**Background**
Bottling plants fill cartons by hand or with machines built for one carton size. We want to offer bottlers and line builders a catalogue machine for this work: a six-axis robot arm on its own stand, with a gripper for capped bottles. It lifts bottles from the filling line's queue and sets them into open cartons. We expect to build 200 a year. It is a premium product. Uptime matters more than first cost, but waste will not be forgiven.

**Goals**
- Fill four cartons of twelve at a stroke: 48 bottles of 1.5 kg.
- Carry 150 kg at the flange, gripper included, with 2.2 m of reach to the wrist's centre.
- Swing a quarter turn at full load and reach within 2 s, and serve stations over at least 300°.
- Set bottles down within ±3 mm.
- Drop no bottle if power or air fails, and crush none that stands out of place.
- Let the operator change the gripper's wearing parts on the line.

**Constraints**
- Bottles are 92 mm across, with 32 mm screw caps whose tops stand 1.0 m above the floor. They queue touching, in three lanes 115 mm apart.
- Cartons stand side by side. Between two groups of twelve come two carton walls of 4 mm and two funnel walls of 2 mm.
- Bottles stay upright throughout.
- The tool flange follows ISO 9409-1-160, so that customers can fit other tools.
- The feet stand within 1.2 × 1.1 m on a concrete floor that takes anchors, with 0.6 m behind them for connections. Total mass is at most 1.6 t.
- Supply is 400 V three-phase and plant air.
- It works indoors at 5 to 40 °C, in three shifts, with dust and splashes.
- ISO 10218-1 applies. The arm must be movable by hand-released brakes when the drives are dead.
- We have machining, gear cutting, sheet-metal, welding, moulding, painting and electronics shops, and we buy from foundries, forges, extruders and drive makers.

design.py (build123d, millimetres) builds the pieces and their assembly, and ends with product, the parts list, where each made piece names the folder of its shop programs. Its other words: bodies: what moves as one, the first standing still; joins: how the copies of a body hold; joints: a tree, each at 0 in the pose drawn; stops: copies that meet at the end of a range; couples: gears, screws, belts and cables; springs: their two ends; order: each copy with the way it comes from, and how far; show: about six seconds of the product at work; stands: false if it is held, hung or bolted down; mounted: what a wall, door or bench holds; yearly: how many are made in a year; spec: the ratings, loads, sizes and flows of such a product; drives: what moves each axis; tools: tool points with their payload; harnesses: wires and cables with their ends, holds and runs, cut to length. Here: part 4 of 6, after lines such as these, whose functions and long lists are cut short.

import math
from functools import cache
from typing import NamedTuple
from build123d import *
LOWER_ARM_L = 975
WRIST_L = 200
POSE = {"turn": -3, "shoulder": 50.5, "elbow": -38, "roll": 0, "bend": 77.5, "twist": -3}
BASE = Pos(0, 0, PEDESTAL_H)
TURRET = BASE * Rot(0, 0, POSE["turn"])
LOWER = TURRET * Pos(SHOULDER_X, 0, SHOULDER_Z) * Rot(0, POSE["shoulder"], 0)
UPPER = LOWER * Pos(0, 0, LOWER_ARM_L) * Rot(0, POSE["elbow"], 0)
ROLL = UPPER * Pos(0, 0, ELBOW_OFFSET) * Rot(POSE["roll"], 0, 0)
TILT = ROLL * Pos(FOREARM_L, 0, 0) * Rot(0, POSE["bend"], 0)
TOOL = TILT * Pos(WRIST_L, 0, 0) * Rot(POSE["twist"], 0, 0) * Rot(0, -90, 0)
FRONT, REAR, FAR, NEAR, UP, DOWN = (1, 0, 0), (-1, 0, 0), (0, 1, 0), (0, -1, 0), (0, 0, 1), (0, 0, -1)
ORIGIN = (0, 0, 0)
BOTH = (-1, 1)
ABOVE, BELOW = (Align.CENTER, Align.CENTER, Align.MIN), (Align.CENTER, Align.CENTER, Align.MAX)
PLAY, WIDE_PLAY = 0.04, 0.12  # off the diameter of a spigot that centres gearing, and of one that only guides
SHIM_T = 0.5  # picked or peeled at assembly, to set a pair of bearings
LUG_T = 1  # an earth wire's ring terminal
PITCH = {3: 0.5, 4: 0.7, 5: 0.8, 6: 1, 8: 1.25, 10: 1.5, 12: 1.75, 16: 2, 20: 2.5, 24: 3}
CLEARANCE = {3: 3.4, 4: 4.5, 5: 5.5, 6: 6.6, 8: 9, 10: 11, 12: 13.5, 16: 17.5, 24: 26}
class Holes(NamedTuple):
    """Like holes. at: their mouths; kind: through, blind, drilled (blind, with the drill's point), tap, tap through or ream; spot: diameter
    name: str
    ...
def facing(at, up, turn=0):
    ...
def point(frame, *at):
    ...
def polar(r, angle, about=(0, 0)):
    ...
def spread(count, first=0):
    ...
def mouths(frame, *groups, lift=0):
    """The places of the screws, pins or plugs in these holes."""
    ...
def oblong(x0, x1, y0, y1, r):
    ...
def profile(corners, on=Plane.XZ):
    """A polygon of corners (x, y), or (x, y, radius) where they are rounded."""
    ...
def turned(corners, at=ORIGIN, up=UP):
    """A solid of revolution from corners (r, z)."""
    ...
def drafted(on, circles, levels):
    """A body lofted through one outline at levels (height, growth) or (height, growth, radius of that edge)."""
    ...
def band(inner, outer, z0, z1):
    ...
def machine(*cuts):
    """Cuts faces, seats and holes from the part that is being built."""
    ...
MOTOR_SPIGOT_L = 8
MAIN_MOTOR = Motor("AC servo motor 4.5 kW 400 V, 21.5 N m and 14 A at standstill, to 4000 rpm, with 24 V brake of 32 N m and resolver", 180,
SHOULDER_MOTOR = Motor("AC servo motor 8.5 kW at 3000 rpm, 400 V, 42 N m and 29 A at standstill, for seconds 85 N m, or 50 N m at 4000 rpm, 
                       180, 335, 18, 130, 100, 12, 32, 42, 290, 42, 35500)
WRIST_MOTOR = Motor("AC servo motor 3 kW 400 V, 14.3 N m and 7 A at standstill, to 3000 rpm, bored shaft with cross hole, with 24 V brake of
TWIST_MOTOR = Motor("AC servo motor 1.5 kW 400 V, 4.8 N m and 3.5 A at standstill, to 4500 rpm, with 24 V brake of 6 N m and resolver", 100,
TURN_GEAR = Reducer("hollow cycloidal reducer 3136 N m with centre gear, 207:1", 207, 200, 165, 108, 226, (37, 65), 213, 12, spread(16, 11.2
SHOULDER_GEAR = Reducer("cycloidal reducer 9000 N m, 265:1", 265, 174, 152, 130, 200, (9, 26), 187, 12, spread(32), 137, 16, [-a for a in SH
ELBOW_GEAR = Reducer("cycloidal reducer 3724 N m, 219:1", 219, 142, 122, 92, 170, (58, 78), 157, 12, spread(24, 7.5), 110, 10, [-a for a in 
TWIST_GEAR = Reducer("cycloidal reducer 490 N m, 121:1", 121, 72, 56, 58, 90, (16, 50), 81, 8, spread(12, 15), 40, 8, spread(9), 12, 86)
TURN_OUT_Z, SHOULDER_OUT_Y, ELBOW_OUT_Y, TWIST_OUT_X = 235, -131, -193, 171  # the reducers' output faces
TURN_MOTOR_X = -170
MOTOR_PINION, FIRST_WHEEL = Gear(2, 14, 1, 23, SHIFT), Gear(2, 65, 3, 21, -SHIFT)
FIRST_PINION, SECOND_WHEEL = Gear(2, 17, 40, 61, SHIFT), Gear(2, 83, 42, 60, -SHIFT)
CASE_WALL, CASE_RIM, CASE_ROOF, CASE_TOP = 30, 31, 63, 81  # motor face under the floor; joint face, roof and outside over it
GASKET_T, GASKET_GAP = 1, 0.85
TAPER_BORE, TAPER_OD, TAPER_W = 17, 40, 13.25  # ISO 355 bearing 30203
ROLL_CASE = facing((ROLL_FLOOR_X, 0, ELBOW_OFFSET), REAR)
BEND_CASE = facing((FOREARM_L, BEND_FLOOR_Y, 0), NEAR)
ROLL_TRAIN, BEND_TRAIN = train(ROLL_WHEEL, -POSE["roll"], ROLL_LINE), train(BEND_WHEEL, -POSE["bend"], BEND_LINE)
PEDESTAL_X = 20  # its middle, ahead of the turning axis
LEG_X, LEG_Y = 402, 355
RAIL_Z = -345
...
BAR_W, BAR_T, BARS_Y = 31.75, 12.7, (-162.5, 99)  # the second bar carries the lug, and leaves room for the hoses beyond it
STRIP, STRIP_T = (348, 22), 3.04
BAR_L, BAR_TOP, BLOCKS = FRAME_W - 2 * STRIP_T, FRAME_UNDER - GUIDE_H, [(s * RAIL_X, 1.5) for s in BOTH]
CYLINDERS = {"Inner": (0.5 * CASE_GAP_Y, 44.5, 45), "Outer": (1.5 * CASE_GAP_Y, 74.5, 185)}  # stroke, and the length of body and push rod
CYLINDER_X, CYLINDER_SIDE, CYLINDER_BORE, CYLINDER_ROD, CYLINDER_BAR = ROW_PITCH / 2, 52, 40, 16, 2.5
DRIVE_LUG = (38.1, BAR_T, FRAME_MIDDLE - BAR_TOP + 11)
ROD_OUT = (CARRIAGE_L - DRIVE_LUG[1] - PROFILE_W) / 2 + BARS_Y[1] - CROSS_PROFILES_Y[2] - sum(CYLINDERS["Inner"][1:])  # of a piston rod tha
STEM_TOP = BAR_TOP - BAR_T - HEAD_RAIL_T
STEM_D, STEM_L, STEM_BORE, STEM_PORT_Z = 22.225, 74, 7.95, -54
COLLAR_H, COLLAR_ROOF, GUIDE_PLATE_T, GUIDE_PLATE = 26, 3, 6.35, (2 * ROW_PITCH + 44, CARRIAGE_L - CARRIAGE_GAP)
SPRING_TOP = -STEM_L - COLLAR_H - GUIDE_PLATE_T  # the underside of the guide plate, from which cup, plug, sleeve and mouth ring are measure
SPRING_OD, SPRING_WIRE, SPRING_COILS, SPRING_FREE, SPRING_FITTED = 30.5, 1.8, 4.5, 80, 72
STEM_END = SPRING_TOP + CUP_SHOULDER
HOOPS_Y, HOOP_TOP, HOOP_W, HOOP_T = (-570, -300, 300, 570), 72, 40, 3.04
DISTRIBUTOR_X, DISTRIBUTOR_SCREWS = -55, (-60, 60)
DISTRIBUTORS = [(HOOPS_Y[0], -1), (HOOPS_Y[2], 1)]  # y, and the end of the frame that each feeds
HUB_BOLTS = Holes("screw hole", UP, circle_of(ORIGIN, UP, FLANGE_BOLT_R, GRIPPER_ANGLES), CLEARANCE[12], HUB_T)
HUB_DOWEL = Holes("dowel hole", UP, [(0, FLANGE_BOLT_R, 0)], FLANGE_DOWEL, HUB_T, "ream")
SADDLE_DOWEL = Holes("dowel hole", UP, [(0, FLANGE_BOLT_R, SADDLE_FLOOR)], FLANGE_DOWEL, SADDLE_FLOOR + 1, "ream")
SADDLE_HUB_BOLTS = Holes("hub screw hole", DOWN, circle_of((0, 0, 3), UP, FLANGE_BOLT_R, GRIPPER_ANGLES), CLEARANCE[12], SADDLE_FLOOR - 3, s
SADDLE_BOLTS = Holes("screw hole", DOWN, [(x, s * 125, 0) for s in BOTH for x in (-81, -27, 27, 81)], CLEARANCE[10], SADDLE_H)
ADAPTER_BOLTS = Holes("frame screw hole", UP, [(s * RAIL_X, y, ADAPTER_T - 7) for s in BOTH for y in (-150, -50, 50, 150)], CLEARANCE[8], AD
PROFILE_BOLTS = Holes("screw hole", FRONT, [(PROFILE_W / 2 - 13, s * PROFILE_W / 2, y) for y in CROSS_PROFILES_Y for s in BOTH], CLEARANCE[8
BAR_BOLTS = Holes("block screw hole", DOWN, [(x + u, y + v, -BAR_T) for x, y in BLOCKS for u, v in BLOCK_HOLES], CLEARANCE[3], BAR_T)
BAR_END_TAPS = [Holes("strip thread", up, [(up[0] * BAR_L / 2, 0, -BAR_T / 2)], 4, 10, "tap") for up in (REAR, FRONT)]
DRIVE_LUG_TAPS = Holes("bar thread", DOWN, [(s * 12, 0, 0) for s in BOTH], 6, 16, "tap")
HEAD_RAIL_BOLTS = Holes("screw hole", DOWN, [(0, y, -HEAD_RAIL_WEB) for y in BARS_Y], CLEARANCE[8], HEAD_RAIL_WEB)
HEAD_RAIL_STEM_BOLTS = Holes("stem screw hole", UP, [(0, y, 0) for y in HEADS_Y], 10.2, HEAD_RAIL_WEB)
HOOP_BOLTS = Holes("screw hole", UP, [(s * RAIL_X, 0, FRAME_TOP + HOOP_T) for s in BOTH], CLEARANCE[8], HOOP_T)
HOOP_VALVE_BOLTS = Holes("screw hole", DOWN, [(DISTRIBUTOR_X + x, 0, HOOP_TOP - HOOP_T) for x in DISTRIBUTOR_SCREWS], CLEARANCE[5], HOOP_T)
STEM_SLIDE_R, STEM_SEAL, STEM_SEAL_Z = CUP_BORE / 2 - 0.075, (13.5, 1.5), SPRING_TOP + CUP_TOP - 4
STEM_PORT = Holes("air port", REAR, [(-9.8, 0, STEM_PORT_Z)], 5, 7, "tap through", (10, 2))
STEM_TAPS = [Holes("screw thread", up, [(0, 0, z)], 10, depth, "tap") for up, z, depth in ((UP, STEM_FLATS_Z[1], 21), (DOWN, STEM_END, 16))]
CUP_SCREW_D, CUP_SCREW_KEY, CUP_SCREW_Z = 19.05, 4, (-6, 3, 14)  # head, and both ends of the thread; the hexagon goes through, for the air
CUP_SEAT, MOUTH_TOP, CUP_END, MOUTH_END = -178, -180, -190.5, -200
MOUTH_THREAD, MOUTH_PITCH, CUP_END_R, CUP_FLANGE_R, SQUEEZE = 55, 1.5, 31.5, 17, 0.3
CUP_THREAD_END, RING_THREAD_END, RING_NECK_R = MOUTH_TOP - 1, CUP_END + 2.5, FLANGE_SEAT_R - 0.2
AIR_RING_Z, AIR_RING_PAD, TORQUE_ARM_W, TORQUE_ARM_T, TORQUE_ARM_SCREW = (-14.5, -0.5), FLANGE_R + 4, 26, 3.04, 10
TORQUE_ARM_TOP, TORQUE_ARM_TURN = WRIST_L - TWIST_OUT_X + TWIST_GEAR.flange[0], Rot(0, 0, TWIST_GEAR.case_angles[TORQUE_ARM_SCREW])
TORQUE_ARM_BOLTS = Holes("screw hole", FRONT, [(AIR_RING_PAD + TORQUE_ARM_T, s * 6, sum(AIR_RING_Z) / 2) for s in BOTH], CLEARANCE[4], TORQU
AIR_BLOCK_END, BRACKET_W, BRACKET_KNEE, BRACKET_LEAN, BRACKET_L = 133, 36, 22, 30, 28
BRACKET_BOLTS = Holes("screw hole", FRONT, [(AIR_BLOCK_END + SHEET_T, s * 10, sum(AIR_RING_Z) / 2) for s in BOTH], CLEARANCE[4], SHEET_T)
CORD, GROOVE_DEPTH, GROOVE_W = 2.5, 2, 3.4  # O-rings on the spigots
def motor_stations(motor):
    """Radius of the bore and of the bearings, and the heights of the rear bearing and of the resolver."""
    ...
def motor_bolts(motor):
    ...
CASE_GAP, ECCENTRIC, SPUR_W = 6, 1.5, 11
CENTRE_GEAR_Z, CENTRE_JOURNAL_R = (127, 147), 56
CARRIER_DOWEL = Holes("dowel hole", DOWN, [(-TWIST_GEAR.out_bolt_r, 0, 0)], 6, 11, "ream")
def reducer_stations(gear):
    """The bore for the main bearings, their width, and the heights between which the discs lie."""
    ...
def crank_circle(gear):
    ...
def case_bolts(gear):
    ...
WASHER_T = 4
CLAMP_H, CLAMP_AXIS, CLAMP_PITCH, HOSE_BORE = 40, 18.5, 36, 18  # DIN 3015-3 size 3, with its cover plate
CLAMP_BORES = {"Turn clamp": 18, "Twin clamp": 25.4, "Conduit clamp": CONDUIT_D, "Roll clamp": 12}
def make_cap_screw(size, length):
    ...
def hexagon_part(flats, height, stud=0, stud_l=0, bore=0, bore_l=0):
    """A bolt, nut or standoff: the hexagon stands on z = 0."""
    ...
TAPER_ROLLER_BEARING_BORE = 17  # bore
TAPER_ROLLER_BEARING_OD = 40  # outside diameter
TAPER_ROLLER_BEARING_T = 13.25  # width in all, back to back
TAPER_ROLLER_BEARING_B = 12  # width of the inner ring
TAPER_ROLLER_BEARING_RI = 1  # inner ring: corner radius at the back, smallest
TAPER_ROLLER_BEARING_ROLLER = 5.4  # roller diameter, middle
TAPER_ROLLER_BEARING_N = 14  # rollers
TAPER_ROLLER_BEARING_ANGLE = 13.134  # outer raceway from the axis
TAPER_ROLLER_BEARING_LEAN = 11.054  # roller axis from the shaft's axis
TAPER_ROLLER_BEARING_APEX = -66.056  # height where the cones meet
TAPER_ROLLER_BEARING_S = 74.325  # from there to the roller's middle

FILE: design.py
def make_taper_roller_bearing_inner_ring():
    half = math.radians(TAPER_ROLLER_BEARING_ANGLE - TAPER_ROLLER_BEARING_LEAN)  # the roller's own taper
    slope = math.tan(math.radians(TAPER_ROLLER_BEARING_LEAN) - half)
    long = 0.68 * TAPER_ROLLER_BEARING_B
    low, high = TAPER_ROLLER_BEARING_T - 0.87 * TAPER_ROLLER_BEARING_B, TAPER_ROLLER_BEARING_T - 0.19 * TAPER_ROLLER_BEARING_B  # the raceway lies between two ribs
    r_low, r_high = (low - TAPER_ROLLER_BEARING_APEX) * slope + 0.05, (high - TAPER_ROLLER_BEARING_APEX) * slope + 0.05
    cage = (TAPER_ROLLER_BEARING_BORE + TAPER_ROLLER_BEARING_OD) / 4 + 0.2 * TAPER_ROLLER_BEARING_ROLLER
    flare = 0.41 * TAPER_ROLLER_BEARING_B * math.tan(math.radians(TAPER_ROLLER_BEARING_LEAN))
    with BuildPart() as ring:
        with Locations((0, 0, (low + high) / 2)):
            Cone(cage - flare, cage + flare, 0.82 * TAPER_ROLLER_BEARING_B)
            Cone(cage - flare - 0.12 * TAPER_ROLLER_BEARING_ROLLER, cage + flare - 0.12 * TAPER_ROLLER_BEARING_ROLLER, 0.82 * TAPER_ROLLER_BEARING_B, mode=Mode.SUBTRACT)
        with Locations(*[Rot(0, 0, 360 * k / TAPER_ROLLER_BEARING_N) * Pos(0, 0, TAPER_ROLLER_BEARING_APEX) * Rot(0, TAPER_ROLLER_BEARING_LEAN, 0) * Pos(0, 0, TAPER_ROLLER_BEARING_S) for k in range(TAPER_ROLLER_BEARING_N)]):
            Cone((TAPER_ROLLER_BEARING_S - long / 2) * math.tan(half), (TAPER_ROLLER_BEARING_S + long / 2) * math.tan(half), long)
        with BuildSketch(Plane.XZ):
            Polygon((TAPER_ROLLER_BEARING_BORE / 2, TAPER_ROLLER_BEARING_T - TAPER_ROLLER_BEARING_B), (r_low + 0.12 * TAPER_ROLLER_BEARING_ROLLER, TAPER_ROLLER_BEARING_T - TAPER_ROLLER_BEARING_B), (r_low + 0.12 * TAPER_ROLLER_BEARING_ROLLER, low), (r_low, low), (r_high, high),
                    (r_high + 0.35 * TAPER_ROLLER_BEARING_ROLLER, high), (r_high + 0.35 * TAPER_ROLLER_BEARING_ROLLER, TAPER_ROLLER_BEARING_T), (TAPER_ROLLER_BEARING_BORE / 2, TAPER_ROLLER_BEARING_T), align=None)
        revolve(axis=Axis.Z)
        fillet(ring.edges().filter_by(GeomType.CIRCLE).group_by(Axis.Z)[-1].sort_by(SortBy.RADIUS)[0], TAPER_ROLLER_BEARING_RI)
    return ring.part


def make_key():
    with BuildPart() as key:
        with BuildSketch():
            SlotOverall(KEY_L, KEY_W, rotation=90)
        extrude(amount=KEY_H)
    return key.part

def make_oil_plug():
    with BuildPart() as plug:
        add(turned([(0, -12), (8, -12), (8, 0), (10.5, 0), (10.5, 3), (0, 3)]))
        with BuildSketch(Plane.XY.offset(3)):
            RegularPolygon(4, 6, major_radius=False)
        extrude(amount=-7.5, mode=Mode.SUBTRACT)
    return plug.part


def make_taper_plug(size, length, key):
    """Its thread tapers 1:16, and is drawn straight"""
    with BuildPart() as plug:
        Cylinder(size / 2, length, align=BELOW)
        with BuildSketch():
            RegularPolygon(key / 2, 6, major_radius=False)
        extrude(amount=-length / 2, mode=Mode.SUBTRACT)
    return plug.part


def make_stem_seal():
    bore, cord = STEM_SEAL
    with BuildPart() as ring:
        Torus((bore + cord) / 2, cord / 2)
    return ring.part


def make_slot_nut(size):
    with BuildPart() as nut:
        with BuildSketch(Plane.XZ):
            Polygon(*[(-y, z) for z, y in mirrored([(1.2, 3.9), (0, 3.9), (0, 6.75), (-4, 6.75), (-6.4, 4.35)])], align=None)
        extrude(amount=11, both=True)
        Hole(size / 2)
    return nut.part


def make_twin_clamp(name):
    """It stands on z = 0 and holds the wires and the pair of hoses, which run along y."""
    with BuildPart() as clamp:
        with BuildSketch(Plane.XZ), Locations((0, CLAMP_H / 2)):
            RectangleRounded(67, CLAMP_H, 4)
            for side, bore in zip(BOTH, (CLAMP_BORES[name], HOSE_BORE)):
                with Locations((side * CLAMP_PITCH / 2, CLAMP_AXIS - CLAMP_H / 2)):
                    Circle(bore / 2, mode=Mode.SUBTRACT)
        extrude(amount=15, both=True)
        Hole(CLEARANCE[8] / 2)
    return clamp.part


P_CLIP_D = 8  # diameter of the cable, pipe or hose that it holds
P_CLIP_W = 12  # width of the steel band
P_CLIP_T = 0.8  # thickness of the band
P_CLIP_LINER = 1.5  # thickness of the rubber under the band
P_CLIP_BEND = 1.5  # inner radius of the upper leg's bend
P_CLIP_HOLE = 5.3  # screw hole
P_CLIP_HX = 12.5  # from the bundle's axis to the screw
P_CLIP_END = 18.5  # from the bundle's axis to the legs' end
P_CLIP_RUN = 4.7  # straight rubber on the lower leg
P_CLIP_ARC = 281  # how far the rubber goes round the loop
P_CLIP_WIDE = 14.4  # width over the rubber


def make_p_clip_band():
    r, b = P_CLIP_D / 2 + P_CLIP_LINER + P_CLIP_T / 2, P_CLIP_BEND + P_CLIP_T / 2  # to the middle of the band: the loop, the upper leg's bend
    zl, zu = r + P_CLIP_T / 2, 1.5 * P_CLIP_T + 0.2
    fall = math.asin((zl - zu - b) / (r + b))
    xb = (r + b) * math.cos(fall)
    deg = math.degrees(fall)
    with BuildPart() as band:
        with BuildLine(Plane.XZ) as path:
            Line((P_CLIP_END, P_CLIP_T / 2), (0, P_CLIP_T / 2))
            CenterArc((0, zl), r, -90, -270 - deg)
            CenterArc((xb, zu + b), b, 180 - deg, 90 + deg)
            Line((xb, zu), (P_CLIP_END, zu))
        with BuildSketch(Plane(origin=(P_CLIP_END, 0, P_CLIP_T / 2), x_dir=(0, 1, 0), z_dir=(-1, 0, 0))):
            Rectangle(P_CLIP_W, P_CLIP_T)
        sweep(path=path.line)
        with Locations((P_CLIP_HX, 0)):
            Cylinder(P_CLIP_HOLE / 2, 10, mode=Mode.SUBTRACT)
        fillet(band.edges().filter_by(Axis.Z).group_by(Axis.X)[-1], 0.4 * P_CLIP_W)  # the legs' rounded ends
    return band.part


def make_p_clip_liner():
    r = P_CLIP_D / 2 + P_CLIP_LINER  # the band's inside
    zl = r + P_CLIP_T
    with BuildPart() as liner:
        with BuildSketch(Plane.YZ) as channel:  # a channel that grips the band's edges
            with Locations((0, (P_CLIP_T + P_CLIP_LINER - 0.8) / 2)):
                Rectangle(P_CLIP_WIDE, P_CLIP_T + P_CLIP_LINER + 0.8)
            with Locations((0, P_CLIP_T / 2)):
                Rectangle(P_CLIP_W + 0.1, P_CLIP_T + 0.1, mode=Mode.SUBTRACT)
            with Locations((0, -0.5)):
                Rectangle(P_CLIP_W - 4, 1.2, mode=Mode.SUBTRACT)
        extrude(amount=P_CLIP_RUN)
        revolve(channel.sketch, axis=Axis((0, 0, zl), (0, 1, 0)), revolution_arc=P_CLIP_ARC)
        split(bisect_by=Plane.XY)  # the screw presses the lips flat on the face below
    return liner.part


def make_grommet(wall):
    """The thin skin that is pierced and closes round the cables is left off"""
    return lathed([(12, 3), (19, 3), (19, 0), (16, 0), (16, -wall), (18, -wall), (18, -wall - 3), (12, -wall - 3)])


def block(size, z0, z1, corner, at=(0, 0)):
    return drafted(Plane.XY, oblong(at[0] - size[0] / 2, at[0] + size[0] / 2, at[1] - size[1] / 2, at[1] + size[1] / 2, corner), [(z0, 0), (z1, 0)])


HOOD_TAPS = Holes("locking thread", UP, [(s * 28, 0, 28) for s in BOTH], 6, 16, "blind")
HOOD_BOLTS = Holes("locking screw hole", UP, [(x, y, 40) for x, y, _ in HOOD_TAPS.at], CLEARANCE[6], 12)


def make_power_socket():
    with BuildPart() as socket:
        add([block((43, 140), 0, 4, 4), block((43, 120), 4, 28, 6), block((34, 110), -14, 0, 3), block((34, 106), 28, 40, 3), block((70, 16), 0, 28, 6)])
        machine(HOOD_TAPS)
        with Locations(*POWER_SCREWS):
            Hole(CLEARANCE[4] / 2)
    return socket.part


def make_power_plug():
    with BuildPart() as hood:
        add(drafted(Plane.XY, oblong(-21.5, 21.5, -60, 60, 8), [(28, 0), (92, -1, 5)]))
        add(block((70, 16), 28, 40, 6))
        add(block((34, 106), 28, 40, 3), mode=Mode.SUBTRACT)
        machine(HOOD_BOLTS)
        add(turned([(0, 90), (20, 90), (20, 112), (17, 122), (0, 122)]))
    return hood.part


def make_signal_socket():
    with BuildPart() as socket:
        add([block((28, 28), 0, 3, 2), turned([(0, -10), (9.7, -10), (9.7, 3), (11.5, 3), (11.5, 22), (0, 22)])])
        with PolarLocations(SIGNAL_BOLT_R, 4, 45):
            Hole(CLEARANCE[3] / 2)
    return socket.part


def make_signal_plug():
    return lathed([(11.5, 10), (14, 10), (14, 34), (12.5, 36), (12.5, 66), (8, 76), (0, 76), (0, 22), (11.5, 22)])


VALVE_H, VALVE_PORT = 52, 36
REGULATOR_Z, REGULATOR_PORT = 60, 42


def core_tube():
    with BuildPart() as tube:
        add([turned([(0, 30), (5, 30), (5, 73), (9, 73), (9, 79), (0, 79)], (0, 0, VALVE_H / 2), NEAR), block((16, 10), VALVE_H / 2 - 8, VALVE_H / 2 + 8, 1, (0, -35))])
    return tube.part


def adjusting_spindle():
    return turned([(0, 10), (6, 10), (6, 60), (12, 60), (12, 70), (0, 70)], (0, 0, REGULATOR_Z), NEAR)


def make_valve_body():
    with BuildPart() as valve:
        add([block((40, 70), 0, VALVE_H, 3), core_tube()])
        add([turned(band(0, 8, 0, VALVE_PORT), (0, y, VALVE_H / 2), FRONT) for y in (-10, 10)])
        add(turned([(0, 0), (11, 0), (11, 34), (7, 38), (0, 38)], (0, 8, VALVE_H / 2), REAR))
        with Locations(*VALVE_SCREWS):
            Hole(CLEARANCE[4] / 2)
    return valve.part


def make_valve_coil():
    with BuildPart() as coil:
        add([block((34, 38), 6, 46, 4, (0, -54)), block((28, 28), 46, 72, 3, (0, -54))])
        add(core_tube(), mode=Mode.SUBTRACT)
    return coil.part


def make_regulator_body():
    with BuildPart() as body:
        add([block((80, 60), 0, REGULATOR_FOOT, 3), block((52, 30), REGULATOR_FOOT, 86, 4), adjusting_spindle()])
        add(turned(band(0, 8, 0, REGULATOR_PORT), (0, 0, REGULATOR_Z), FRONT))
        add([turned(band(0, 8, 0, REGULATOR_PORT), (0, 0, REGULATOR_Z + z), REAR) for z in (-22, 10)])
        add(turned([(0, 80), (7, 80), (7, 96), (25, 96), (25, 120), (22, 120), (22, 118), (0, 118)]))
        with Locations(*REGULATOR_SCREWS):
            Cylinder(CLEARANCE[4] / 2, REGULATOR_FOOT, align=ABOVE, mode=Mode.SUBTRACT)
    return body.part


def make_regulator_knob():
    with BuildPart() as knob:
        add(turned([(0, 15), (20, 15), (20, 40), (25, 42), (24, 100, 8), (0, 100)], (0, 0, REGULATOR_Z), NEAR))
        add(adjusting_spindle(), mode=Mode.SUBTRACT)
    return knob.part


SWITCH_H, SWITCH_PORT = 42, 30


def make_pressure_switch():
    with BuildPart() as switch:
        add(block((40, 40), 0, SWITCH_H, 3))
        add([turned(band(0, r, 0, SWITCH_PORT), (0, 0, VALVE_H / 2), out) for out, r in ((REAR, 8), (NEAR, 8), (FRONT, 5))])
        with Locations(*SWITCH_SCREWS):
            Hole(CLEARANCE[4] / 2)
    return switch.part


# The feed-through's ring holds two bearings, five seals and four air grooves; its inside is left off
AIR_HUB_R, AIR_JOURNAL_R, AIR_RING_R, AIR_RING_END, AIR_INLET_X, AIR_INLET_TOP = 96, 88, 108, -64, 124, 4
AIR_INLETS = [facing((AIR_INLET_X, y, AIR_INLET_TOP), UP) for y in (-7.5, 7.5, -22.5, 22.5)]  # grip, release, part and close
AIR_RING_TAPS, AIR_RING_TAP_L = mouths(TORQUE_ARM_TURN, TORQUE_ARM_BOLTS, lift=-TORQUE_ARM_T) + mouths(Pos(), BRACKET_BOLTS, lift=-SHEET_T), 10
AIR_OUTLETS = [[Rot(0, 0, half + a) * facing((AIR_HUB_R + 6, 0, 8 - HUB_T), FRONT) for a in (158, 168, 12, 22)] for half in (180, 0)]  # the same four for each end of the frame


def make_air_hub():
    spigot, shoulder = (FLANGE_RECESS - PLAY) / 2, AIR_RING_END - 0.5
    with BuildPart() as hub:
        add(lathed([(38, -HUB_T - 5), (spigot - 1, -HUB_T - 5), (spigot, -HUB_T - 4), (spigot, -HUB_T), (AIR_HUB_R, -HUB_T), (AIR_HUB_R, shoulder),
                    (AIR_JOURNAL_R, shoulder), (AIR_JOURNAL_R, 0), (spigot, 0), (spigot, 5), (spigot - 1, 6), (38, 6)], HUB_BOLTS, HUB_DOWEL))
        with Locations(*AIR_OUTLETS[0], *AIR_OUTLETS[1]):
            Cylinder(6, 10, align=BELOW)
    return hub.part


def make_air_ring():
    bore, (neck, top) = AIR_JOURNAL_R + 0.1, AIR_RING_Z
    with BuildPart() as ring:
        add(turned([(bore, AIR_RING_END), (AIR_RING_R, AIR_RING_END), (AIR_RING_R, neck - 12), (FLANGE_R, neck - 2), (FLANGE_R, top), (bore, top)]))
        add(block((16, 66), neck - 12, neck, 4, (AIR_RING_R - 12, 0)))
        add(block((40, 66), *AIR_RING_Z, 4, (AIR_BLOCK_END - 20, 0)))
        add(TORQUE_ARM_TURN * block((12, TORQUE_ARM_W + 4), *AIR_RING_Z, 2, (AIR_RING_PAD - 6, 0)))
        with Locations(*AIR_INLETS):
            Cylinder(7, 8, align=BELOW)
        with Locations(*AIR_RING_TAPS):
            Cylinder(2, AIR_RING_TAP_L, align=BELOW, mode=Mode.SUBTRACT)
    return ring.part


DISTRIBUTOR_L, DISTRIBUTOR_H, DISTRIBUTOR_PORT = 250, 34, 34
DISTRIBUTOR_INLETS, DISTRIBUTOR_OUTLETS, DISTRIBUTOR_GAUGES = (20, 0), [20 + 18 * k for k in range(6)], (-38, -96)


def make_distributor():
    """Air comes in through a non-return valve, and leaves only while the pilot port beside the inlet has pressure."""
    with BuildPart() as manifold:
        add(block((DISTRIBUTOR_L, 36), 0, DISTRIBUTOR_H, 3))
        add([turned(band(0, r, 0, DISTRIBUTOR_PORT), (x, 0, DISTRIBUTOR_H / 2), NEAR) for x, r in zip(DISTRIBUTOR_INLETS, (8, 7))])
        add([turned(band(0, 7, 0, DISTRIBUTOR_PORT), (x, 0, DISTRIBUTOR_H / 2), FAR) for x in DISTRIBUTOR_OUTLETS])
        add([turned([(0, 0), (6, 0), (6, 22), (20, 22), (20, 40), (18, 40), (18, 38), (0, 38)], (x, 0, DISTRIBUTOR_H - 12), FAR) for x in DISTRIBUTOR_GAUGES])
        with Locations(*[(x, 0) for x in DISTRIBUTOR_SCREWS]):
            Cylinder(2.5, 12, align=ABOVE, mode=Mode.SUBTRACT)
    return manifold.part


TEE_Z, TEE_ARM, TEE_LEAN = 13, 17, 15


def make_push_in(arms, stud=5):
    """A tee (two arms) or an elbow (one) on a threaded stud."""
    with BuildPart() as fitting:
        add(hexagon_part(round(stud) + 3, TEE_Z, stud, 4))
        add(turned(band(0, 5.5, -TEE_ARM if arms == 2 else -6, TEE_ARM), (0, 0, TEE_Z), FRONT))
        add(turned(band(0, 2, -TEE_ARM if arms == 2 else -2, TEE_ARM), (0, 0, TEE_Z), FRONT), mode=Mode.SUBTRACT)
        add(turned(band(0, 1.25, -4, TEE_Z)), mode=Mode.SUBTRACT)
    return fitting.part


G_EIGHTH = (9.73, 0.907)  # pipe thread G1/8
CYLINDER_SCREWS = [(a * PROFILE_W / 2, b * PROFILE_W / 2) for a in BOTH for b in BOTH]


def cylinder_ports(kind):
    """The cylinder stands on its rear face; its ports look along -y."""
    return Holes("air port", NEAR, [(0, -CYLINDER_SIDE / 2, z) for z in (9, CYLINDERS[kind][1] - 10)], G_EIGHTH[0], 7, "blind", fine=G_EIGHTH[1])


def make_cylinder_body(kind):
    with BuildPart() as body:
        add(block((CYLINDER_SIDE, CYLINDER_SIDE), 0, CYLINDERS[kind][1], 5))
        with Locations(*CYLINDER_SCREWS):
            Hole(CLEARANCE[5] / 2)
        with Locations((0, 0, ROD_OUT)):
            Cylinder(CYLINDER_ROD / 2 + 0.04, CYLINDERS[kind][1], align=ABOVE, mode=Mode.SUBTRACT)
        machine(cylinder_ports(kind))
    return body.part


def rod_tap(kind):
    return Holes("rod thread", UP, [(0, 0, CYLINDERS[kind][1] + ROD_OUT)], 8, 13, "blind")


def make_cylinder_rod(kind):
    """The piston is left off"""
    return lathed(band(0, CYLINDER_ROD / 2, ROD_OUT, CYLINDERS[kind][1] + ROD_OUT), rod_tap(kind))


GUIDE_RAIL_SECTION, GUIDE_RAIL_PITCH = [(0, 7.5), (4.5, 7.5), (5.8, 6.3), (6.8, 6.3), (8, 7.5), (10, 7.5)], 40  # height, and half the width
BLOCK_TAPS = Holes("block thread", UP, [(*at, GUIDE_H) for at in BLOCK_HOLES], 3, 4, "blind")


def make_guide_rail():
    with BuildPart() as rail:
        extrude(profile(mirrored(GUIDE_RAIL_SECTION), Plane.ZX), FRAME_L / 2, both=True)
        with Locations((0, 0, GUIDE_RAIL_SEAT + 4.5)), GridLocations(0, GUIDE_RAIL_PITCH, 1, FRAME_L // GUIDE_RAIL_PITCH):
            CounterBoreHole(1.75, 3, 4.5)
    return rail.part


def make_guide_block():
    with BuildPart() as runner:
        with Locations((0, 0, 4)):
            Box(32, 26.7, GUIDE_H - 4, align=ABOVE)
            Box(31, 42.1, GUIDE_H - 4.6, align=ABOVE)
        extrude(profile(mirrored([(1.005 * z, x + 0.06) for z, x in GUIDE_RAIL_SECTION]), Plane.ZX), GUIDE_RAIL_PITCH, both=True, mode=Mode.SUBTRACT)
        machine(BLOCK_TAPS)
    return runner.part


# ---------------------------------------------------------------- where each copy stands

MOTORS = {"Main motor": MAIN_MOTOR, "Shoulder motor": SHOULDER_MOTOR, "Wrist motor": WRIST_MOTOR, "Twist motor": TWIST_MOTOR}
REDUCERS = {"Turn": TURN_GEAR, "Shoulder": SHOULDER_GEAR, "Elbow": ELBOW_GEAR, "Twist": TWIST_GEAR}
CASES = (UPPER * ROLL_CASE, ROLL * BEND_CASE)
ALONG_ARM = facing(ORIGIN, FRONT)
FLANGE = TILT * ALONG_ARM * Rot(0, 0, POSE["twist"])
MOTOR_FRAMES = {
    "Main motor": [TURRET * facing((TURN_MOTOR_X, 0, DECK_Z), UP, 90), UPPER * facing((0, BARREL_FAR, 0), FAR)],
    "Shoulder motor": [TURRET * facing(on_shoulder(CHEEK_FAR), FAR, 90)],
    "Wrist motor": [UPPER * facing(ROLL_MOTOR_AT, FRONT), ROLL * facing(BEND_MOTOR_AT, FAR)],
    "Twist motor": [TILT * facing((PLATE_REAR, 0, 0), REAR)],
}
CASE_FRAMES = {"Turn": TURRET * Pos(0, 0, TURN_OUT_Z), "Shoulder": TURRET * facing(on_shoulder(SHOULDER_OUT_Y), FAR),
               "Elbow": UPPER * facing((0, ELBOW_OUT_Y, 0), FAR), "Twist": TILT * facing((TWIST_OUT_X, 0, 0), REAR)}
CARRIER_FRAMES = {"Turn": BASE * Pos(0, 0, TURN_OUT_Z), "Shoulder": LOWER * facing((0, SHOULDER_OUT_Y, 0), FAR),
                  "Elbow": LOWER * facing((0, ELBOW_OUT_Y, LOWER_ARM_L), FAR), "Twist": TILT * facing((TWIST_OUT_X, 0, 0), REAR, -POSE["twist"])}
SECOND_SHAFTS, FIRST_SHAFTS, PINIONS = ([case * Pos(x, y) * Rot(0, 0, turn) for case, (x, y, turn) in zip(CASES, pair)] for pair in zip(ROLL_TRAIN, BEND_TRAIN))
TAPERS = [shaft * end for shaft in SECOND_SHAFTS + FIRST_SHAFTS for end in (Pos(0, 0, -TAPER_W), facing((0, 0, CASE_ROOF + TAPER_W), DOWN))]
BOX_POST, SHORT_POST, WRIST_POST, LONG_POST = 20, 40, 80, 100
POSTS = {"Box post": mouths(BASE, BOX_CLAMP_BOLT), "Short post": mouths(TURRET, DECK_CLAMP_TAP) + mouths(UPPER, BARREL_CLAMP_TAP), "Wrist post": mouths(ROLL, WRIST_CLAMP_TAP), "Long post": mouths(TURRET, BOARD_BOX_CLAMP_TAP)}
ACROSS = Rot(0, 0, 90)
ADAPTER_FRAME, SADDLE_FRAME = TOOL * Pos(0, 0, FRAME_TOP), TOOL * Pos(0, 0, FRAME_TOP - SADDLE_H)
CLAMPS = [POSTS["Box post"][0] * Pos(0, 0, BOX_POST) * ACROSS, POSTS["Long post"][0] * Pos(0, 0, LONG_POST), POSTS["Short post"][0] * Pos(0, 0, SHORT_POST) * ACROSS.inverse(), *mouths(LOWER, ARM_CLAMP_TAPS),
          *mouths(UPPER, TUBE_CLAMP_TAP), POSTS["Short post"][1] * Pos(0, 0, SHORT_POST) * Rot(0, 0, 245), POSTS["Wrist post"][0] * Pos(0, 0, WRIST_POST) * ACROSS]
FEED_SIDES = (1, -1, 1, -1)  # neighbours turn their open ends to each other, and take their air there
CARRIAGES = [TOOL * Pos(0, step * CARRIAGE_L) * Rot(0, 0, 90 - 90 * side) for step, side in zip(CARRIAGE_STEPS, FEED_SIDES)]
CARRIAGE_CYLINDERS = [("Outer", 1), ("Inner", 1), ("Inner", 2), ("Outer", 2)]
FRAME_ENDS = [TOOL * Rot(0, 0, turn) for turn in (180, 0)]
CYLINDER_FRAMES = {kind: [end * facing((side * CYLINDER_X, CROSS_PROFILES_Y[2] + PROFILE_W / 2, FRAME_MIDDLE), FAR) for end in FRAME_ENDS] for kind, side in (("Inner", 1), ("Outer", -1))}
HEADS_IN_CARRIAGE = len(ROWS_X) * HEADS_IN_ROW
HEADS = [TOOL * Pos(x, step * CARRIAGE_L - side * y, STEM_TOP) for step, side in zip(CARRIAGE_STEPS, FEED_SIDES) for x in ROWS_X for y in HEADS_Y]
LAST_HEADS = list(range(HEADS_IN_ROW - 1, len(HEADS), HEADS_IN_ROW))
FITTINGS = [mouths(head, STEM_PORT)[0] * Rot(0, 0, 90 - FEED_SIDES[k // HEADS_IN_CARRIAGE] * (90 + TEE_LEAN)) for k, head in enumerate(HEADS)]
BARS = [carriage * Pos(0, y, BAR_TOP) for carriage in CARRIAGES for y in BARS_Y]
HEAD_RAILS = [carriage * Pos(side * x, 0, BAR_TOP - BAR_T) for carriage, side in zip(CARRIAGES, FEED_SIDES) for x in ROWS_X]
GUIDE_RAILS = [TOOL * facing((s * RAIL_X, 0, FRAME_UNDER), DOWN) for s in BOTH]
HOOPS = [TOOL * Pos(0, y, 0) for y in HOOPS_Y]
LONG_PROFILES = [TOOL * Rot(0, 0, turn) * facing((RAIL_X, 0, FRAME_MIDDLE), FAR) for turn in (0, 180)]
AIR_RING_FRAME = TILT * facing((WRIST_L, 0, 0), REAR)
CAP_FRAME = TILT * facing((TILT_REAR, 0, 0), REAR)
RIM_FRAME, SOCKETS = BASE * Pos(0, 0, BOX_Z[1]), BASE * SOCKET_FRAME


def behind(holes, frame=BASE):
    """The places of nuts on the inside of these holes in the base's sheet metal."""
    return [at * facing((0, 0, -SHEET_T), DOWN) for at in mouths(frame, holes)]


PLACES = {
    "Pedestal top": [BASE],
    "Front leg": [BASE * Pos(PEDESTAL_X + LEG_X, s * LEG_Y, LEG_MIDDLE) * Rot(0, 0, -90 * s) for s in BOTH],
    "Rear leg": [BASE * Pos(PEDESTAL_X - LEG_X, s * LEG_Y, LEG_MIDDLE) for s in BOTH],
    "Long rail": [BASE * facing((PEDESTAL_X, s * LEG_Y, RAIL_Z), FRONT, -90) for s in BOTH],
    "Cross rail": [BASE * facing((PEDESTAL_X + s * LEG_X, 0, RAIL_Z), FAR, 90) for s in BOTH],
    "Foot": [Pos(PEDESTAL_X + a * LEG_X, b * LEG_Y) * Rot(0, 0, 90 * k) for k, (a, b) in enumerate(((1, 1), (-1, 1), (-1, -1), (1, -1)))],
    **{name: [BASE] for name in ("Valve panel", "Base", "Base ring", "Stop block", "Connector box", "Box floor")},
    "Box rim": [RIM_FRAME], "Box lid gasket": [RIM_FRAME * Pos(0, 0, SHEET_T)], "Box lid": [RIM_FRAME * Pos(0, 0, SHEET_T + BOX_SEAL_GAP)],
    "Base gasket": [BASE * facing((BASE_REAR, 0, BOX_MIDDLE_Z), REAR)], "Socket gasket": [SOCKETS * Pos(0, 0, -BOX_SEAL_GAP)], "Socket plate": [SOCKETS],
    "Pressure switch": [BASE * PRESSURE_SWITCH],
    **{name: [BASE * at for at in VALVES] for name in ("Valve body", "Valve coil")},
    **{name: [BASE * at for at in REGULATORS] for name in ("Regulator body", "Regulator knob")},
    **{name: [SOCKETS * Pos(POWER_SOCKET_AT)] for name in ("Power socket", "Power plug")},
    **{name: [SOCKETS * Pos(SIGNAL_SOCKET_AT)] for name in ("Signal socket", "Signal plug")},
    "Panel nut": behind(PANEL_NUTS), "Box lid nut": behind(BOX_LID_NUTS, RIM_FRAME), "Socket plate nut": behind(SOCKET_PLATE_NUTS),
    "Power socket nut": behind(BOX_SOCKET_HOLES[0], SOCKETS), "Signal socket nut": behind(BOX_SOCKET_HOLES[1], SOCKETS),
    "Earth stud": [behind(BOX_EARTH_HOLE)[0] * Pos(0, 0, -SHEET_T)],
    "Earth nut": [behind(BOX_EARTH_HOLE)[0] * Pos(0, 0, LUG_T)],
    "Guide sleeve": mouths(BASE, TOP_SLEEVES, lift=-SLEEVE_L / 2),
    "Base washer": mouths(BASE, BASE_BOLTS),
    "Base bolt": mouths(BASE, BASE_BOLTS, lift=WASHER_T),
    "Cable sleeve": [CARRIER_FRAMES["Turn"]],
    "Sleeve seal": [TURRET * facing((0, 0, SLEEVE_SEAL_TOP), DOWN)],
    "Turn centre gear": [CASE_FRAMES["Turn"]],
    **{f"Centre bearing {ring} ring": [TURRET * facing((0, 0, CENTRE_BEARING_TOP), DOWN)] for ring in ("inner", "outer")},
    "Turret": [TURRET],
    "Stop pin": [TURRET * Pos(TURRET_PIN_TAP.at[0])],
    "Board housing": [TURRET],
    "Board lid": [TURRET * LID_FRAME * Pos(0, 0, LID_GAP)],
    "Lid seal": [TURRET * LID_FRAME * Pos(0, 0, LID_GAP - LID_SEAL_T)],
    "Lid washer": mouths(TURRET, BOARD_BOX_LID_TAPS),
    "Measurement board": [TURRET * MEASURE_FRAME],
    "Brake board": [TURRET * BRAKE_FRAME],
    "Wall standoff": mouths(TURRET, BOARD_BOX_BOARD_TAPS),
    "Lid standoff": mouths(TURRET * BRAKE_FRAME, board_holes(BRAKE_BOARD)),
    "Lower arm": [LOWER],
    **{name: [LOWER * facing(seat.at, FAR) for seat in ARM_BUFFER_SEATS[::2]] for name in ("Buffer pin", "Buffer")},
    "Elbow housing": [UPPER],
    **{name: [CASES[0]] for name in ("Rear cover", "Cable guide")},
    **{name: [ROLL * ALONG_ARM] for name in ("Roll spindle", "Wheel sleeve", "Neck")},
    **{f"Roll bearing {ring} ring": [ROLL * facing((x, 0, 0), FRONT) for x in ROLL_BEARINGS_X] for ring in ("inner", "outer")},
    "Roll shim": [ROLL * facing((SPINDLE_REAR, 0, 0), FRONT)],
    "Roll seal": [ROLL * facing((TUBE_FRONT, 0, 0), REAR)],
    "Hub seal": [CASES[0] * facing((0, 0, CASE_ROOF + HUB_SEAL[2]), DOWN)],
    "Roll wheel": [CASES[0] * Rot(0, 0, -POSE["roll"])],
    "Bend wheel": [CASES[1] * Rot(0, 0, -POSE["bend"])],
    "Second shaft": SECOND_SHAFTS, "Second wheel": SECOND_SHAFTS, "First shaft": FIRST_SHAFTS, "First wheel": FIRST_SHAFTS, "Motor pinion": PINIONS,
    "Key": [shaft * facing((WHEEL_SEAT / 2 - KEY_DEPTH, 0, (gear.z0 + gear.z1) / 2), FRONT) for gear, shafts in ((SECOND_WHEEL, SECOND_SHAFTS), (FIRST_WHEEL, FIRST_SHAFTS)) for shaft in shafts],
    "Taper bearing cup": TAPERS, "Taper bearing cone": TAPERS,
    "Cup shim": [at * Pos(0, 0, -SHIM_T) for at in TAPERS[1::2]],
    "Cross pin": [at * facing((-CROSS_PIN[1] / 2, 0, PINION_SHOULDER - CROSS_PIN_IN), FRONT) for at in PINIONS],
    "Cover dowel": mouths(UPPER, ROLL_RIM_DOWELS, lift=-10) + mouths(ROLL, WRIST_DOWELS, lift=-10),
    "Wrist housing": [ROLL],
    "Gear cover": [CASES[1]],
    "Cable gasket": [ROLL * CABLE_SIDE],
    "Cable cover": [ROLL * CABLE_SIDE * Pos(0, 0, GASKET_GAP)],
    **{f"Tilt bearing {ring} ring": [ROLL * side * Pos(0, 0, -TILT_BEARING[2]) for side in (BEND_CASE, CABLE_SIDE)] for ring in ("inner", "outer")},
    **{name: [TILT * facing((0, WRIST_FAR, 0), FAR)] for name in ("Trunnion", "Tilt shim", "Wire bush")},
    "Tilt body": [TILT],
    "Cap gasket": [CAP_FRAME],
    "Tilt cap": [CAP_FRAME * Pos(0, 0, GASKET_GAP)],
    "Motor plate": [TILT * ALONG_ARM],
    "Tool flange": [FLANGE],
    "Flange dowel": mouths(FLANGE, FLANGE_DOWEL_HOLE, lift=-10),
    "Adapter dowel": mouths(SADDLE_FRAME, SADDLE_DOWEL, lift=-12),
    "Carrier dowel": mouths(CARRIER_FRAMES["Twist"], CARRIER_DOWEL, lift=-10),
    "Neck dowel": mouths(ROLL * ALONG_ARM, *NECK_DOWELS, lift=-10),
    "Grease plug": mouths(TILT * ALONG_ARM, *GREASE_PORTS, lift=-0.5),

    "Drain plug": mouths(TURRET, TURRET_DRAIN, lift=-7) + mouths(ROLL, WRIST_DRAIN, lift=-1) + mouths(TURRET, TURRET_LEVEL, lift=-1),
    "Oil plug": mouths(TURRET, TURRET_PORT, CHEEK_PORTS) + mouths(UPPER, BARREL_PORTS) + mouths(CASES[0], REAR_COVER_PORTS) + mouths(CASES[1], GEAR_COVER_PORTS) + mouths(TURRET, TURRET_FILLER),
    **POSTS,
    "Turn clamp": CLAMPS[:2], "Twin clamp": CLAMPS[2:6], "Conduit clamp": CLAMPS[6:7], "Roll clamp": CLAMPS[7:],
    "Clamp nut": behind(BOX_CLAMP_BOLT),
    **{name: [mouths(ROLL, WRIST_CLIP_TAP)[0] * ACROSS * Pos(-P_CLIP_HX, 0)] for name in ("Clip band", "Clip liner")},
    "Floor grommet": mouths(BASE, BOX_HOSE_WAY), "Housing grommet": mouths(TURRET, BOARD_BOX_ENTRY), "Wrist grommet": mouths(ROLL * CABLE_SIDE, CABLE_COVER_HOSE_WAY, lift=GASKET_GAP),
    "Air hub": [TOOL], "Air ring": [AIR_RING_FRAME], "Hose bracket": [AIR_RING_FRAME], "Torque arm": [AIR_RING_FRAME * TORQUE_ARM_TURN],
    "Adapter plate": [ADAPTER_FRAME], "Saddle": [SADDLE_FRAME],
    "Long profile": LONG_PROFILES,
    "Cross profile": [TOOL * facing((0, y, FRAME_MIDDLE), FRONT) for y in CROSS_PROFILES_Y],
    "Cross bar": BARS, "Head rail": HEAD_RAILS, "Hoop": HOOPS,
    "Upper slot nut": [TOOL * Pos(x, y, FRAME_TOP - SLOT_LIP) for x, y, *_ in ADAPTER_BOLTS.at + [(s * RAIL_X, y) for y in HOOPS_Y for s in BOTH]],
    "Lower slot nut": [rail * Pos(0, y, -SLOT_LIP) for rail in GUIDE_RAILS for y in GUIDE_RAIL_SCREWS_Y],
    "Side slot nut": [at * Pos(*screw, -SLOT_LIP) * ACROSS for frames in CYLINDER_FRAMES.values() for at in frames for screw in CYLINDER_SCREWS],
    "Guide rail": GUIDE_RAILS,
    "Guide block": [bar * facing((*at, GUIDE_H), DOWN) for bar in BARS for at in BLOCKS],
    "Side strip": [carriage * facing((x, 0, BAR_TOP - BAR_T + STRIP[1] / 2), FRONT) for carriage in CARRIAGES for x in (-FRAME_W / 2, BAR_L / 2)],
    "Drive lug": [bar * Pos(CYLINDER_X, 0) for bar in BARS[1::2]],
    **{f"{kind} cylinder {part}": frames for kind, frames in CYLINDER_FRAMES.items() for part in ("body", "rod")},
    **{f"{kind} push rod": [mouths(at, rod_tap(kind))[0] for at in frames] for kind, frames in CYLINDER_FRAMES.items()},
    **{f"Cylinder {fitting}": [port for at in CYLINDER_FRAMES[kind] for port in mouths(at, cylinder_ports(kind))] for fitting, kind in (("tee", "Inner"), ("elbow", "Outer"))},
    "Distributor": [TOOL * Pos(DISTRIBUTOR_X, y, HOOP_TOP) * Rot(0, 0, 90 - 90 * end) for y, end in DISTRIBUTORS],
    "Guide plate": [carriage * Pos(0, 0, STEM_TOP + SPRING_TOP) for carriage in CARRIAGES],
    "Stem": HEADS,
    **{name: [head * Pos(0, 0, z) for head in HEADS]
       for name, z in (("Collar", -STEM_L - COLLAR_H), ("Stem seal", STEM_SEAL_Z), ("Head spring", SPRING_TOP - SPRING_FITTED), ("Cup screw", STEM_END))},
    **{name: [head * Pos(0, 0, SPRING_TOP) for head in HEADS] for name in ("Cup", "Sleeve plug", "Grip sleeve", "Mouth ring")},
    "Push-in tee": [at for k, at in enumerate(FITTINGS) if k not in LAST_HEADS],
    "Push-in elbow": [FITTINGS[k] for k in LAST_HEADS],
}
for kind, frames in MOTOR_FRAMES.items():
    PLACES |= {f"{kind} {part}": frames for part in ("housing", "stator", "rotor", "brake", "resolver")}
    PLACES[f"{kind} bearing"] = [at * Pos(0, 0, z) for at in frames for z in (2, motor_stations(MOTORS[kind])[2])]
    PLACES[f"{kind} O-ring"] = [at * Pos(0, 0, -MOTOR_SPIGOT_L / 2) for at in frames]
PLACES["Wrist motor rotor"] = [at * facing((0, 0, -CASE_WALL), DOWN) for at in PINIONS]
for axis, gear in REDUCERS.items():
    case, carrier, (_, width, low, high) = CASE_FRAMES[axis], CARRIER_FRAMES[axis], reducer_stations(gear)
    PLACES |= {
        f"{axis} pin housing": [case], f"{axis} carrier": [carrier], f"{axis} hold flange": [carrier],
        f"{axis} crank": [carrier * Pos(*polar(crank_circle(gear), a)) for a in spread(3)],
        f"{axis} cycloid disc": [carrier * Pos(ECCENTRIC, 0, low + 0.2), carrier * Pos(-ECCENTRIC, 0, (low + high) / 2 + 0.2)],
        f"{axis} main bearing": [case * Pos(0, 0, low - width), case * Pos(0, 0, high)],
        f"{axis} output seal": [case * Pos(0, 0, CASE_GAP)],
        f"{axis} input gear": [case * Pos(TURN_MOTOR_X, 0) * ACROSS if gear is TURN_GEAR else case * ACROSS if gear is SHOULDER_GEAR else case],
        f"{axis} case O-ring": [case * Pos(0, 0, gear.flange[1] + 4)],
    }


def on_each(name, *holes, lift=0):
    return [at for frame in PLACES[name] for at in mouths(frame, *holes, lift=lift)]


# Cap screws to ISO 4762, of class 12.9 in the joints and the stop and 8.8 elsewhere, all fitted with threadlocker: thread, length, places
SCREWS = {
    "Panel screw": (6, 10, mouths(BASE, PANEL_BOLTS)),
    "Valve screw": (4, 60, [BASE * unit * Pos(*at, VALVE_H) for unit in VALVES for at in VALVE_SCREWS]),
    "Regulator screw": (4, 12, [BASE * unit * Pos(*at, REGULATOR_FOOT) for unit in REGULATORS for at in REGULATOR_SCREWS]),
    "Switch screw": (4, 50, [BASE * PRESSURE_SWITCH * Pos(*at, SWITCH_H) for at in SWITCH_SCREWS]),
    "Box screw": (8, 20, mouths(BASE, BOX_BOLTS)),
    "Box lid screw": (5, 12, on_each("Box lid", BOX_LID_BOLTS)),
    "Socket plate screw": (5, 12, on_each("Socket plate", SOCKET_PLATE_BOLTS)),
    "Power socket screw": (4, 10, mouths(SOCKETS, BOX_SOCKET_HOLES[0], lift=4)),
    "Power plug screw": (6, 25, on_each("Power plug", HOOD_BOLTS)),
    "Signal socket screw": (3, 8, mouths(SOCKETS, BOX_SOCKET_HOLES[1], lift=3)),
    "Ring screw": (16, 45, mouths(BASE, RING_BOLTS)),
    "Stop block screw": (16, 90, mouths(BASE, STOP_BLOCK_BOLTS)),
    "Turn carrier screw": (16, 45, mouths(BASE, RING_CARRIER_BOLTS)),
    "Turn case screw": (12, 50, on_each("Turn pin housing", case_bolts(TURN_GEAR))),
    "Shoulder case screw": (12, 35, on_each("Shoulder pin housing", case_bolts(SHOULDER_GEAR))),
    "Shoulder carrier screw": (16, 80, mouths(LOWER, ARM_SHOULDER_BOLTS)),
    "Window screw": (16, 110, mouths(LOWER, ARM_WINDOW_BOLTS)),
    "Earth screw": (6, 12, mouths(BASE, BASE_EARTH_TAP, lift=LUG_T) + mouths(LOWER, ARM_EARTH_TAP, lift=LUG_T)),
    "Elbow carrier screw": (10, 40, mouths(LOWER, ARM_ELBOW_BOLTS)),
    "Elbow case screw": (12, 35, on_each("Elbow pin housing", case_bolts(ELBOW_GEAR))),
    "Twist case screw": (8, 80, [at * Pos(0, 0, TORQUE_ARM_T * (k == TORQUE_ARM_SCREW)) for k, at in enumerate(on_each("Twist pin housing", case_bolts(TWIST_GEAR)))]),
    "Torque arm screw": (4, 12, on_each("Torque arm", TORQUE_ARM_BOLTS)),
    "Bracket screw": (4, 10, on_each("Hose bracket", BRACKET_BOLTS)),
    "Turn gear screw": (8, 25, [PLACES["Turn input gear"][0] * facing((0, 0, CENTRE_GEAR_Z[0] - 2), DOWN)]),
    "Shoulder gear screw": (8, 25, [PLACES["Shoulder input gear"][0] * facing((0, 0, SHOULDER_GEAR.length - 3), DOWN)]),
    "Elbow gear screw": (8, 100, [PLACES["Elbow input gear"][0] * facing((0, 0, ELBOW_GEAR.length - 3), DOWN)]),
    "Twist gear screw": (5, 16, [PLACES["Twist input gear"][0] * facing((0, 0, TWIST_GEAR.length - 3), DOWN)]),
    "Main motor screw": (12, 35, on_each("Main motor housing", motor_bolts(MAIN_MOTOR))),
    "Shoulder motor screw": (12, 35, on_each("Shoulder motor housing", motor_bolts(SHOULDER_MOTOR))),
    "Wrist motor screw": (8, 30, on_each("Wrist motor housing", motor_bolts(WRIST_MOTOR))),
    "Twist motor screw": (6, 16, on_each("Twist motor housing", motor_bolts(TWIST_MOTOR))),
    "Board housing screw": (8, 20, mouths(TURRET, TURRET_BOX_TAPS, lift=BOARD_BOX_WALL + 1)),
    "Board lid screw": (5, 12, on_each("Board lid", LID_BOLTS)),
    "Measurement board screw": (3, 6, on_each("Measurement board", board_holes(MEASURE_BOARD))),
    "Brake board screw": (3, 6, on_each("Brake board", board_holes(BRAKE_BOARD)._replace(up=DOWN), lift=BOARD_T)),
    "Standoff screw": (3, 8, on_each("Board lid", LID_BOARD_BOLTS)),
    "Roll wheel screw": (10, 150, on_each("Roll wheel", ROLL_WHEEL_BOLTS)),
    "Rear cover screw": (8, 35, on_each("Rear cover", REAR_COVER_BOLTS)),
    "Cable guide screw": (4, 12, on_each("Cable guide", GUIDE_BOLTS)),
    "Spindle screw": (10, 30, on_each("Roll spindle", SPINDLE_BOLTS)),
    "Wrist screw": (10, 35, on_each("Neck", NECK_BOLTS)),
    "Bend wheel screw": (10, 80, on_each("Bend wheel", BEND_WHEEL_BOLTS)),
    "Trunnion screw": (8, 40, on_each("Trunnion", TRUNNION_BOLTS)),
    "Gear cover screw": (6, 30, on_each("Gear cover", GEAR_COVER_BOLTS)),
    "Cable cover screw": (6, 20, on_each("Cable cover", CABLE_COVER_BOLTS)),
    "Tilt cap screw": (5, 12, on_each("Tilt cap", CAP_BOLTS)),
    "Flange screw": (8, 25, on_each("Tool flange", FLANGE_BOLTS)),
    "Clamp screw": (8, 50, [at * Pos(0, 0, CLAMP_H) for at in CLAMPS]),
    "Clip screw": (5, 12, mouths(ROLL, WRIST_CLIP_TAP, lift=2 * P_CLIP_T + 0.2)),
    "Gripper screw": (12, 110, on_each("Saddle", SADDLE_HUB_BOLTS)),
    "Saddle screw": (10, 60, on_each("Saddle", SADDLE_BOLTS)),
    "Adapter screw": (8, 35, on_each("Adapter plate", ADAPTER_BOLTS)),
    "Profile screw": (8, 45, on_each("Long profile", PROFILE_BOLTS)),
    "Guide rail screw": (3, 16, [rail * Pos(0, y, GUIDE_RAIL_SEAT) for rail in GUIDE_RAILS for y in GUIDE_RAIL_SCREWS_Y]),
    "Bar screw": (3, 16, on_each("Cross bar", BAR_BOLTS)),
    "Strip screw": (4, 12, on_each("Cross bar", *BAR_END_TAPS, lift=STRIP_T)),
    "Lug screw": (6, 25, on_each("Drive lug", DRIVE_LUG_TAPS, lift=BAR_T)),
    "Rod screw": (8, 25, [PLACES[f"{kind} push rod"][n - 1] * Pos(0, 0, CYLINDERS[kind][2] + DRIVE_LUG[1]) for kind, n in CARRIAGE_CYLINDERS]),
    **{f"{kind} cylinder screw": (5, length, [at * Pos(*screw, CYLINDERS[kind][1]) for at in CYLINDER_FRAMES[kind] for screw in CYLINDER_SCREWS]) for kind, length in (("Inner", 55), ("Outer", 85))},
    "Head rail screw": (8, 30, on_each("Head rail", HEAD_RAIL_BOLTS)),
    "Stem screw": (10, 35, on_each("Head rail", HEAD_RAIL_STEM_BOLTS)),
    "Hoop screw": (8, 14, on_each("Hoop", HOOP_BOLTS)),
    "Distributor screw": (5, 12, mouths(HOOPS[0], HOOP_VALVE_BOLTS) + mouths(HOOPS[2], HOOP_VALVE_BOLTS)),
}
PLACES |= {name: places for name, (_, _, places) in SCREWS.items()}


def placed(name, piece=None):
    return [at * (piece or make_cap_screw(*SCREWS[name][:2])) for at in PLACES[name]]


# ---------------------------------------------------------------- list of pieces

ORANGE, RED, BLACK_ANODISED = "#e2571e paint", "#c4161f plastic", "#2b2b2d anodised aluminium"
FEED_THROUGH = "rotary air feed-through for flange ISO 9409-1-160, with pilot and dowel hole on both faces, four passages, 80 high, push-in 8 and 6 mm, 10 bar"
GUIDE = "profile rail and carriage miniature 15, standard, 1600 long, 4.61 kN"
VALVE = "pneumatic solenoid valve 3/2, universal, 24 V DC 3 W, push-in 8 or 6 mm, 10 bar"
REGULATOR = "air pressure regulator with gauge, 0.2 to 2.5 bar, relieving, with locking knob, push-in 8 mm"
IRON, CAST_ALUMINIUM, GEAR_STEEL, ALUMINIUM = "ductile iron", "aluminium A356", "case-hardening steel 16MnCr5", "aluminium 6061-T6"


def made(material, finish, *names, **more):
    return {name: {"folder": name.lower().replace(" ", "_"), "material": material, "finish": finish, **more} for name in names}


def bought(what, material, finish, grams, **more):
    return {"bought": what, "material": material, "finish": finish, "grams": round(grams, 1), **more}


def thread(male, d, start, end, pitch=0):
    return {"male": male, "d": d, "pitch": pitch or PITCH[d], "from": start, "to": end}


def axial_thread(male, d, z0, z1, pitch=0):
    return thread(male, d, (0, 0, z0), (0, 0, z1), pitch)


def threads(*groups):
    return [thread(False, holes.d, at, tuple(Vector(at) - Vector(holes.up) * holes.depth), holes.fine) for holes in groups for at in holes.at]


def o_ring(seat):
    return {"bought": f"ORING {seat - 2 * GROOVE_DEPTH:g}x{CORD}"}


def shaft_seal(size, grams):
    return bought("rotary shaft seal {} x {} x {}, type A, FKM".format(*size), "rubber FKM", "black rubber", grams)


PIECES = {
    **made("mild steel S235", ORANGE, "Pedestal top", "Front leg", "Rear leg", "Long rail", "Cross rail", "Foot", "Stop block"),
    **made("stainless steel 304", "stainless steel", "Valve panel", "Connector box", "Box lid", "Box floor", "Box rim", "Socket plate", "Torque arm", "Hose bracket"),
    **made("stainless steel 304", "stainless steel", "Cup screw", threads=[axial_thread(True, 10, *CUP_SCREW_Z[1:])]),
    **made("spring steel", "#c4161f paint", "Head spring"),
    **made(IRON, ORANGE, "Base", "Base ring", "Lower arm", "Elbow housing", "Tilt body"),
    **made(IRON, ORANGE, "Turret", threads=threads(TURRET_PIN_TAP)),
    **made(CAST_ALUMINIUM, ORANGE, "Board housing", "Rear cover", "Wrist housing", "Gear cover", "Cable cover"),
    **made("aluminium 5052-H32", ORANGE, "Board lid", "Tilt cap"),
    **made("steel C45", ORANGE, "Stop pin", threads=[axial_thread(True, 16, *STOP_STUD)]),
    **made("alloy steel 42CrMo4", ORANGE, "Buffer pin"),
    **made("steel C45", ORANGE, "Roll spindle", "Neck", "Motor plate"),
    **made("steel C45", "zinc steel", "Cable sleeve", "Wheel sleeve", "Trunnion"),
    **made("alloy steel 42CrMo4", "blackened steel", "Tool flange"),
    **made(GEAR_STEEL, "ground steel", "Roll wheel", "Bend wheel", "Second shaft", "Second wheel", "First shaft", "First wheel", "Motor pinion"),
    **made("FR4", "green plastic", "Measurement board", "Brake board"),
    **made("rubber NBR", "black rubber", "Cable gasket", "Cap gasket", "Base gasket", "Box lid gasket", "Socket gasket"),
    **made("foam", "black rubber", "Lid seal"),  # closed-cell EPDM
    **made("acetal (POM)", "black plastic", "Cable guide"),
    **made(ALUMINIUM, BLACK_ANODISED, "Adapter plate", "Saddle", "Cross bar", "Drive lug"),
    **made(ALUMINIUM, "aluminium", "Guide plate"),
    **made("aluminium 5052-H32", "aluminium", "Side strip", "Hoop"),
    **made(ALUMINIUM, "aluminium", "Stem", threads=threads(*STEM_TAPS)),
    **made("aluminium 6063-T6", "aluminium", "Long profile", "Cross profile", "Head rail"),
    **made("ABS", RED, "Collar", "Sleeve plug"),
    **made("ABS", RED, "Cup", threads=[axial_thread(False, MOUTH_THREAD, CUP_END, CUP_THREAD_END, MOUTH_PITCH)]),
    **made("ABS", RED, "Mouth ring", threads=[axial_thread(True, MOUTH_THREAD, CUP_THREAD_END, RING_THREAD_END, MOUTH_PITCH)]),
    **made("rubber NBR", "black rubber", "Grip sleeve", "Wire bush"),
    "Turn centre gear": bought(TURN_GEAR.name, "steel", "ground steel", 9500),
    **{f"Centre bearing {ring} ring": bought("thin section bearing 110 x 140 x 16, sealed, 28.1 kN", "bearing steel 100Cr6", "ground steel", g) for ring, g in (("inner", 190), ("outer", 310))},
    "Valve body": bought(VALVE, "aluminium", "aluminium", 330),
    "Valve coil": bought(VALVE, "PA6", "#2d5a8c plastic", 110),
    "Regulator body": bought(REGULATOR, "aluminium", "aluminium", 480),
    "Regulator knob": bought(REGULATOR, "PA6", "#1668c8 plastic", 90),
    "Pressure switch": bought("in-line air pressure switch, 0.5 to 3 bar, 24 V DC, push-in 8 mm", "aluminium", "aluminium", 120),
    "Power socket": bought("heavy-duty bulkhead socket size 24B, 24 pins for 1 to 10 mm2 and earth, 500 V 40 A, screw locking", "aluminium", "grey paint", 380, threads=threads(HOOD_TAPS)),
    "Power plug": bought("heavy-duty hood plug size 24B, 24 pins and earth, 500 V 40 A, screw locking", "aluminium", "dark grey paint", 480),
    "Signal socket": bought("M23 flange socket, 12 pins, 160 V 8 A", "brass", "nickel", 60, threads=[axial_thread(True, 23, 6, 22, 1)]),
    "Signal plug": bought("M23 plug, 12 pins, 160 V 8 A", "brass", "nickel", 110, threads=[axial_thread(False, 23, 10, 22, 1)]),
    "Air hub": bought(FEED_THROUGH, "aluminium", BLACK_ANODISED, 3900),
    "Air ring": bought(FEED_THROUGH, "aluminium", BLACK_ANODISED, 1900, threads=[thread(False, 4, point(at), point(at, 0, 0, -AIR_RING_TAP_L)) for at in AIR_RING_TAPS]),
    "Distributor": bought("air distributor with non-return valve and air-piloted exhaust valve and two gauges, push-in 8 mm to 6 x 6 mm, pilot 6 mm", "aluminium", "aluminium", 700, threads=[thread(False, 5, (x, 0, 0), (x, 0, 12)) for x in DISTRIBUTOR_SCREWS]),
    "Push-in tee": bought("push-in pneumatic branch tee M5, 6 mm tube, 10 bar", "brass", "#1f55b5 plastic", 9, threads=[axial_thread(True, 5, 0, -4)]),
    "Push-in elbow": bought("push-in pneumatic elbow M5, 6 mm tube, 10 bar", "brass", "#1f55b5 plastic", 7, threads=[axial_thread(True, 5, 0, -4)]),
    **{f"Cylinder {fitting}": bought(f"push-in pneumatic {fitting} G1/8 with throttle, 6 mm tube, 10 bar", "brass", "#1f55b5 plastic", grams, threads=[axial_thread(True, G_EIGHTH[0], 0, -4, G_EIGHTH[1])])
       for fitting, grams in (("tee", 20), ("elbow", 17))},
    "Guide rail": bought(GUIDE, "stainless steel 420", "ground steel", 1700),
